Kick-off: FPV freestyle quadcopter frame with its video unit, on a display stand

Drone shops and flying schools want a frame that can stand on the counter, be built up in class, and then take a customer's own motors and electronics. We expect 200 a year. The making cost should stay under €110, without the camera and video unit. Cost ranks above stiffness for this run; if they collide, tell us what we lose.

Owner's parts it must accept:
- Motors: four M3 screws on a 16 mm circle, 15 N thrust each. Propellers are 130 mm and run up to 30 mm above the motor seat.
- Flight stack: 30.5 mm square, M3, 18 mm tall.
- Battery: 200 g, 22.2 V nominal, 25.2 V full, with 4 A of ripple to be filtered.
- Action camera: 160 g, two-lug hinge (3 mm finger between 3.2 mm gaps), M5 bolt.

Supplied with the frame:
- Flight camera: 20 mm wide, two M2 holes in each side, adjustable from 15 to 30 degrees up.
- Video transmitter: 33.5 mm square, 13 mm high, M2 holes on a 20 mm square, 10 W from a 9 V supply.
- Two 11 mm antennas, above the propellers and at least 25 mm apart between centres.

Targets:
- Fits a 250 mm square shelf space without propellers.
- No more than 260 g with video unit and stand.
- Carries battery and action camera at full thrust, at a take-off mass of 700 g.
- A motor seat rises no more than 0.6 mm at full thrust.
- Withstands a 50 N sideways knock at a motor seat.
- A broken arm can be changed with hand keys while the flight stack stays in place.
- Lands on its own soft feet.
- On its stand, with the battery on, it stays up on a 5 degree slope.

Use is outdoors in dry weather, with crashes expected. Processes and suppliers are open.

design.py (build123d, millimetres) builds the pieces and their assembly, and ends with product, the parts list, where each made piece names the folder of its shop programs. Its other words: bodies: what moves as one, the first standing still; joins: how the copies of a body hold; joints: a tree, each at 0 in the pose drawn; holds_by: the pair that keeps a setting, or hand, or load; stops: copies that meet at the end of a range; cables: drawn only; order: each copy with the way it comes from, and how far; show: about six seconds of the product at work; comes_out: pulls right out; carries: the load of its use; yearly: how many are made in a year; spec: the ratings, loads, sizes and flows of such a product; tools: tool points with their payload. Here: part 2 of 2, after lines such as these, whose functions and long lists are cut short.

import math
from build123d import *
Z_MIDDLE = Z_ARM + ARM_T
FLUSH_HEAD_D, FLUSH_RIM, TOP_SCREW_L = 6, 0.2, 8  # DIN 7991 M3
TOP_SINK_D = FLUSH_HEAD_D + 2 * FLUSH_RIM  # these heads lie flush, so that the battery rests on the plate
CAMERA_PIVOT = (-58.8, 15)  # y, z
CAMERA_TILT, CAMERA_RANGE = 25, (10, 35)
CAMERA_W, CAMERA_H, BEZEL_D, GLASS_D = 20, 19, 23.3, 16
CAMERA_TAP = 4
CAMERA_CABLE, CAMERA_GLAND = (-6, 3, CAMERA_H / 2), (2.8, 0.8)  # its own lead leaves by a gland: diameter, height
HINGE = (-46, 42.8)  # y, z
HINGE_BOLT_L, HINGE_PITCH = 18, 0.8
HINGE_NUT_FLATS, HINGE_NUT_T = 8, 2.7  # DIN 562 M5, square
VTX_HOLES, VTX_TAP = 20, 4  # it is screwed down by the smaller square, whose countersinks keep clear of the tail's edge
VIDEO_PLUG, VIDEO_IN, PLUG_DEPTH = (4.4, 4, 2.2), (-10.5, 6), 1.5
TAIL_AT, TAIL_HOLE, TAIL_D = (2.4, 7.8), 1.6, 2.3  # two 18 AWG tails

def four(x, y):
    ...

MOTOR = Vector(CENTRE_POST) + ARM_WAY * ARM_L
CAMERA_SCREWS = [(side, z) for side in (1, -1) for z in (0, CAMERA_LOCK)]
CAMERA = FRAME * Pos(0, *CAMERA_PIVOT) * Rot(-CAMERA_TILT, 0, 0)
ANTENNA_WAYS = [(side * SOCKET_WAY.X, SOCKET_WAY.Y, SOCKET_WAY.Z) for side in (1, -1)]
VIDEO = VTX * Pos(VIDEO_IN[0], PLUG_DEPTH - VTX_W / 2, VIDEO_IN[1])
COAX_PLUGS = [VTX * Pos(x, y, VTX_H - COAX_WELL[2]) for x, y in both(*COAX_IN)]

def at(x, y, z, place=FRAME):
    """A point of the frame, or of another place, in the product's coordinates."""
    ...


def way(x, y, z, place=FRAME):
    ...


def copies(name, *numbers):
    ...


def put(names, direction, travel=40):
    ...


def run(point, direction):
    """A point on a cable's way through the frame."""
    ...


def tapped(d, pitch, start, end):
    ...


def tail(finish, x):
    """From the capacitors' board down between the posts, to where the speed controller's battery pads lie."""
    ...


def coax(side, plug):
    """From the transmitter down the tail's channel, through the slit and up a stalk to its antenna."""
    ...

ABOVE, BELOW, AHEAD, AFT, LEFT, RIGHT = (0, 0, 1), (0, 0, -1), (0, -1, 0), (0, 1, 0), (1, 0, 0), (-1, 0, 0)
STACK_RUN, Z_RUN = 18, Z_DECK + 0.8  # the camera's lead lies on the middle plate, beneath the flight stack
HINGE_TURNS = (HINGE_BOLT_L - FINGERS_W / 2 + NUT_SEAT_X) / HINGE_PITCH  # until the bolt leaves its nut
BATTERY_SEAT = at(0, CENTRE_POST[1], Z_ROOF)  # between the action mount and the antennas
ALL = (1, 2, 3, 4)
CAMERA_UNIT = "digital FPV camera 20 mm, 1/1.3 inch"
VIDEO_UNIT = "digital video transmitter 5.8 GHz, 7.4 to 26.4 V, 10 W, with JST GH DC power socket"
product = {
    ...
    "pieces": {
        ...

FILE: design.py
        "Camera": {"bought": CAMERA_UNIT, "finish": "#38363a plastic", "material": "aluminium", "grams": 15,
                   "threads": [tapped(2, 0.4, (side * CAMERA_W / 2, 0, z), (side * (CAMERA_W / 2 - CAMERA_TAP), 0, z)) for side, z in CAMERA_SCREWS]},
        "Camera lens": {"bought": CAMERA_UNIT, "finish": "#565a48 plastic", "material": "glass", "grams": 1},
        "Transmitter": {"bought": VIDEO_UNIT, "finish": "#2c2c2e paint", "material": "aluminium", "grams": 16,
                        "threads": [tapped(2, 0.4, (x, y, 0), (x, y, VTX_TAP)) for x, y in four(VTX_HOLES / 2, VTX_HOLES / 2)]},
        "Antenna": {"bought": "5.8 GHz antenna, 11 mm head", "finish": "black plastic", "material": "ABS", "grams": 2},
        "Capacitor": {"bought": "low-ESR electrolytic capacitor 680 uF 35 V, 2.5 A ripple at 105 C, 10 x 20", "finish": "black plastic", "material": "aluminium", "grams": 2.5},
        "Supply socket": {"bought": VIDEO_UNIT, "finish": "white plastic", "material": "PA6", "grams": 0.2},
        "Video plug": {"bought": "micro coax plug of the camera's lead", "finish": "black plastic", "material": "PA6", "grams": 0.1},
        "Coax plug": {"bought": "U.FL plug of the antenna's lead", "finish": "brass", "material": "phosphor bronze", "grams": 0.05},
        "Press nut": {"bought": "CLINCH M3"},  # the kind for laminates, whose knurled shank broaches its hole
        "Hinge nut": {"bought": "square nut DIN 562 M5", "finish": "zinc steel", "material": "cold-heading steel C10C", "grams": 1,
                      "threads": [tapped(5, HINGE_PITCH, (0, 0, 0), (0, 0, HINGE_NUT_T))]},
        "Hinge bolt": {"bought": "ISO7380 M5x18", "finish": "zinc steel"},
        "Stand nut": {"bought": "ISO4032 M3", "finish": "blackened steel"},
        "Outer arm screw": {"bought": "ISO10642 M3x16"},
        "Inner arm screw": {"bought": "ISO7380 M3x12", "finish": "zinc steel"},
        "Stack screw": {"bought": "ISO7380 M3x28"},
        "Post screw": {"bought": "ISO7380 M3x8", "finish": "blackened steel"},
        "Top screw": {"bought": "countersunk socket screw DIN 7991 M3x8", "finish": "zinc steel", "material": "bolt steel 23MnB4", "grams": 0.5,
                      "threads": [{"male": True, "d": 3, "pitch": 0.5, "from": [0, 0, 1.5 - TOP_SINK_D / 2], "to": [0, 0, -TOP_SCREW_L]}]},
        "Mount screw": {"bought": "ISO10642 M3x14", "finish": "zinc steel"},
        "Camera screw": {"bought": "ISO4762 M2x6"},
        "Camera washer": {"bought": "ISO7089 M2", "finish": "blackened steel"},
        "Spring washer": {"bought": "DIN137 M2", "finish": "blackened steel"},  # locks the screw, and keeps its clamp as the cheek settles
        "Transmitter screw": {"bought": "ISO10642 M2x5"},
    },
    # The frame comes without motors, propellers, flight stack and battery, so it has no drives: both joints are set by hand.
    "bodies": {"frame": ["Bottom plate-1"], "bolt": ["Hinge bolt-1"],
               "camera": ["Camera-1", "Camera lens-1", *copies("Camera screw", *ALL), *copies("Camera washer", *ALL), *copies("Spring washer", *ALL)]},
    # M3 screws take 0.4 N m, M2 screws 0.05, the hinge bolt 0.5. Those of the frame and the transmitter carry threadlocker, which no join names
    "joins": [
        ["Stand rod-1", "Stand foot-1", "weld"],  # TIG plug weld from below, dressed flush
        *[[nut, "Middle plate-1", "press"] for nut in copies("Press nut", *range(1, 9))],
        ["Press nut-9", "Bottom plate-1", "press"],
        ["Hinge nut-1", "Action mount-1", "glue"],  # its slot takes the torque, the pull and the bolt's push; a drop of epoxy keeps it in line
        *[[sleeve, "Action mount-1", "press"] for sleeve in copies("Mount sleeve", *ALL)],
        *[[f"Arm guard-{n}", f"Arm-{n}", "press"] for n in ALL],  # stretched over the horns; in use the owner's motor screws pass through it
        *[["Bumper-1", post, "press"] for post in copies("Front post", 1, 2)],
        *[["Capacitor holder-1", post, "press"] for post in copies("Post", 3, 4)],
        *[["Antenna holder-1", post, "press"] for post in copies("Post", 5, 6)],
        *[[can, "Capacitor holder-1", "glue"] for can in copies("Capacitor", 1, 2)],  # a bead of silicone, against vibration
        *[[can, "Filter board-1", "solder"] for can in copies("Capacitor", 1, 2)],
        *[[plug, "Transmitter-1", "press"] for plug in ["Video plug-1", *copies("Coax plug", 1, 2)]],
        *[[antenna, "Antenna holder-1", "glue"] for antenna in copies("Antenna", 1, 2)],
    ],
    "joints": [
        {"name": "camera tilt", "type": "hinge", "on": "frame", "moves": "camera", "at": at(0, *CAMERA_PIVOT), "axis": way(*RIGHT),
         "range": [tilt - CAMERA_TILT for tilt in CAMERA_RANGE], "holds_by": ["Bumper-1", "Camera-1"]},  # its four screws clamp the cheeks; slacken them to set it
        {"name": "hinge bolt", "type": "screw", "on": "frame", "moves": "bolt", "at": at(0, *HINGE), "axis": way(*LEFT),
         "pitch": HINGE_PITCH, "range": [0, round(360 * HINGE_TURNS)], "comes_out": True},
    ],
    "stops": [{"joint": "camera tilt", "at": tilt - CAMERA_TILT, "between": ["Camera screw-2", "Bumper-1"]} for tilt in CAMERA_RANGE],
    # Battery rail: 22.2 V (25.2 V full). Both capacitors lie straight across it, by the pours of the filter board and two short tails that
    #   the owner solders to the speed controller's battery pads: 4 A of ripple and the surge at plug-in pass no plug and no fuse.
    # Video rail: 9 V regulated, 1.1 A on two pairs of contacts, from the owner's flight controller into the supply socket, which faces
    #   the open centre bay. The transmitter has no tie to the battery rail and its surges.
    # Camera: fed and read by the transmitter through its micro coax bundle and the video plug. Antennas: one coax and one plug each.
    # There is no stop button: the radio disarms the craft, and the battery's own plug cuts both rails. The air of flight cools the transmitter.
    # The camera's lead is taped to the middle plate; the tape is not drawn
    "cables": [
        tail("red rubber", TAIL_AT[0]),
        tail("black rubber", -TAIL_AT[0]),
        {"d": 1.4, "finish": "black rubber", "through": [
            ["camera", at(*CAMERA_CABLE[:2], CAMERA_CABLE[2] + CAMERA_GLAND[1], CAMERA), way(*ABOVE, CAMERA)], run((-13.5, -41.7, 27), (-0.7, 1, -0.3)),
            run((-15.3, -37.1, 22), (0.25, 0.4, -0.9)), run((VIDEO_IN[0], -28, 16.6), (0.1, 1, -0.7)),
            *[run((VIDEO_IN[0], y, Z_RUN), AFT) for y in (-STACK_RUN, STACK_RUN)], ["frame", at(0, -VIDEO_PLUG[1], 0, VIDEO), way(*AFT)]]},
        *[coax(side, plug) for side, plug in zip((1, -1), COAX_PLUGS)],
    ],
    "order": [
        {"put": ["Stand foot-1"]},
        {"put": ["Stand rod-1"], "from": [0, 0, 1], "travel": 20},
        put(["Stand nut-1"], ABOVE, 15),
        {"group": "deck", "steps": [
            {"put": ["Middle plate-1"]},
            put(copies("Press nut", *range(1, 9)), ABOVE),
            put(["Transmitter-1", "Supply socket-1"], ABOVE),
            put(copies("Transmitter screw", *ALL), BELOW),
            put(copies("Post", 5, 6), ABOVE),
            put(copies("Post screw", 3, 4), BELOW)]},
        {"group": "nose", "steps": [
            {"put": ["Bumper-1"]},
            put(["Camera-1", "Camera lens-1"], ABOVE),
            put(copies("Camera washer", 1, 2), LEFT),
            put(copies("Spring washer", 1, 2), LEFT),
            put(copies("Camera screw", 1, 2), LEFT),
            put(copies("Camera washer", 3, 4), RIGHT),
            put(copies("Spring washer", 3, 4), RIGHT),
            put(copies("Camera screw", 3, 4), RIGHT)]},
        {"group": "filter", "steps": [
            {"put": ["Filter board-1"]},
            put(copies("Capacitor", 1, 2), BELOW)]},
        {"group": "mount", "steps": [
            {"put": ["Action mount-1"]},
            put(copies("Mount sleeve", *ALL), BELOW),
            put(["Hinge nut-1"], BELOW),
            put(["Hinge bolt-1"], LEFT)]},
        {"group": "airframe", "steps": [
            {"put": ["Bottom plate-1"]},
            put(["Press nut-9"], ABOVE),
            put(copies("Side key", 1, 2), ABOVE),
            *[put([arm], ABOVE) for arm in copies("Arm", *ALL)],
            put(["@deck"], ABOVE),
            put(copies("Inner arm screw", *ALL), BELOW),
            put(copies("Stack screw", *ALL), BELOW),
            put(copies("Post", *ALL), ABOVE),
            put(copies("Cup washer", *ALL), BELOW),
            put(copies("Outer arm screw", *ALL), BELOW),
            put(copies("Front post", 1, 2), ABOVE),  # they stand free and are gripped while their screws are driven
            put(copies("Post screw", 1, 2), BELOW),
            put(["@nose"], ABOVE),
            put(["Capacitor holder-1"], ABOVE),
            put(["@filter"], ABOVE),
            put(["Video plug-1"], AHEAD, 5),
            put(["Antenna holder-1"], ABOVE),
            *[put([antenna], direction) for antenna, direction in zip(copies("Antenna", 1, 2), ANTENNA_WAYS)],
            put(copies("Coax plug", 1, 2), ABOVE),
            put(["Nose doubler-1"], ABOVE),
            put(["Top plate-1"], ABOVE),
            put(copies("Top screw", 1, 2) + copies("Post screw", 5, 6), ABOVE),
            put(["@mount"], ABOVE),
            put(copies("Cup washer", 5, 6), AHEAD),
            put(copies("Cup washer", 7, 8), ABOVE),
            put(copies("Mount screw", *ALL), ABOVE),
            put(copies("Arm guard", *ALL), BELOW)]},
        put(["@airframe"], ABOVE),
    ],
    "show": [
        {"move": {"camera tilt": CAMERA_RANGE[0] - CAMERA_TILT}, "seconds": 1},
        {"move": {"camera tilt": CAMERA_RANGE[1] - CAMERA_TILT}, "seconds": 1.5},
        {"move": {"camera tilt": 0}, "seconds": 0.8},
        {"move": {"hinge bolt": 720}, "seconds": 1.4},
        {"move": {"hinge bolt": 0}, "seconds": 1.4},
    ],
    "tools": [{"on": "Top plate-1", "at": BATTERY_SEAT, "payload_kg": 0.2},  # battery
              {"on": "Action mount-1", "at": at(0, *HINGE), "payload_kg": 0.16}],  # action camera, in flight and on the stand
    "carries": [{"on": ["Top plate-1"], "newtons": 2, "at": BATTERY_SEAT}],  # the battery at rest
    "spec": {"grams": 252,
             "volts": 22.2, "watts": 10,
             "loads": [{"on": "Action mount-1", "newtons": 14, "way": way(*BELOW), "at": at(0, *HINGE)},  # action camera at full thrust, 9 g
                       {"on": "Top plate-1", "newtons": 18, "way": way(*BELOW), "at": BATTERY_SEAT},  # battery, likewise
                       {"on": "Arm-1", "newtons": 15, "way": way(*ABOVE), "at": at(MOTOR.X, MOTOR.Y, Z_MIDDLE)}],  # a motor's full thrust
             "mates": [["Arm-1", "PCD 16"], ["Middle plate-1", "holes 30.5"]]},
}
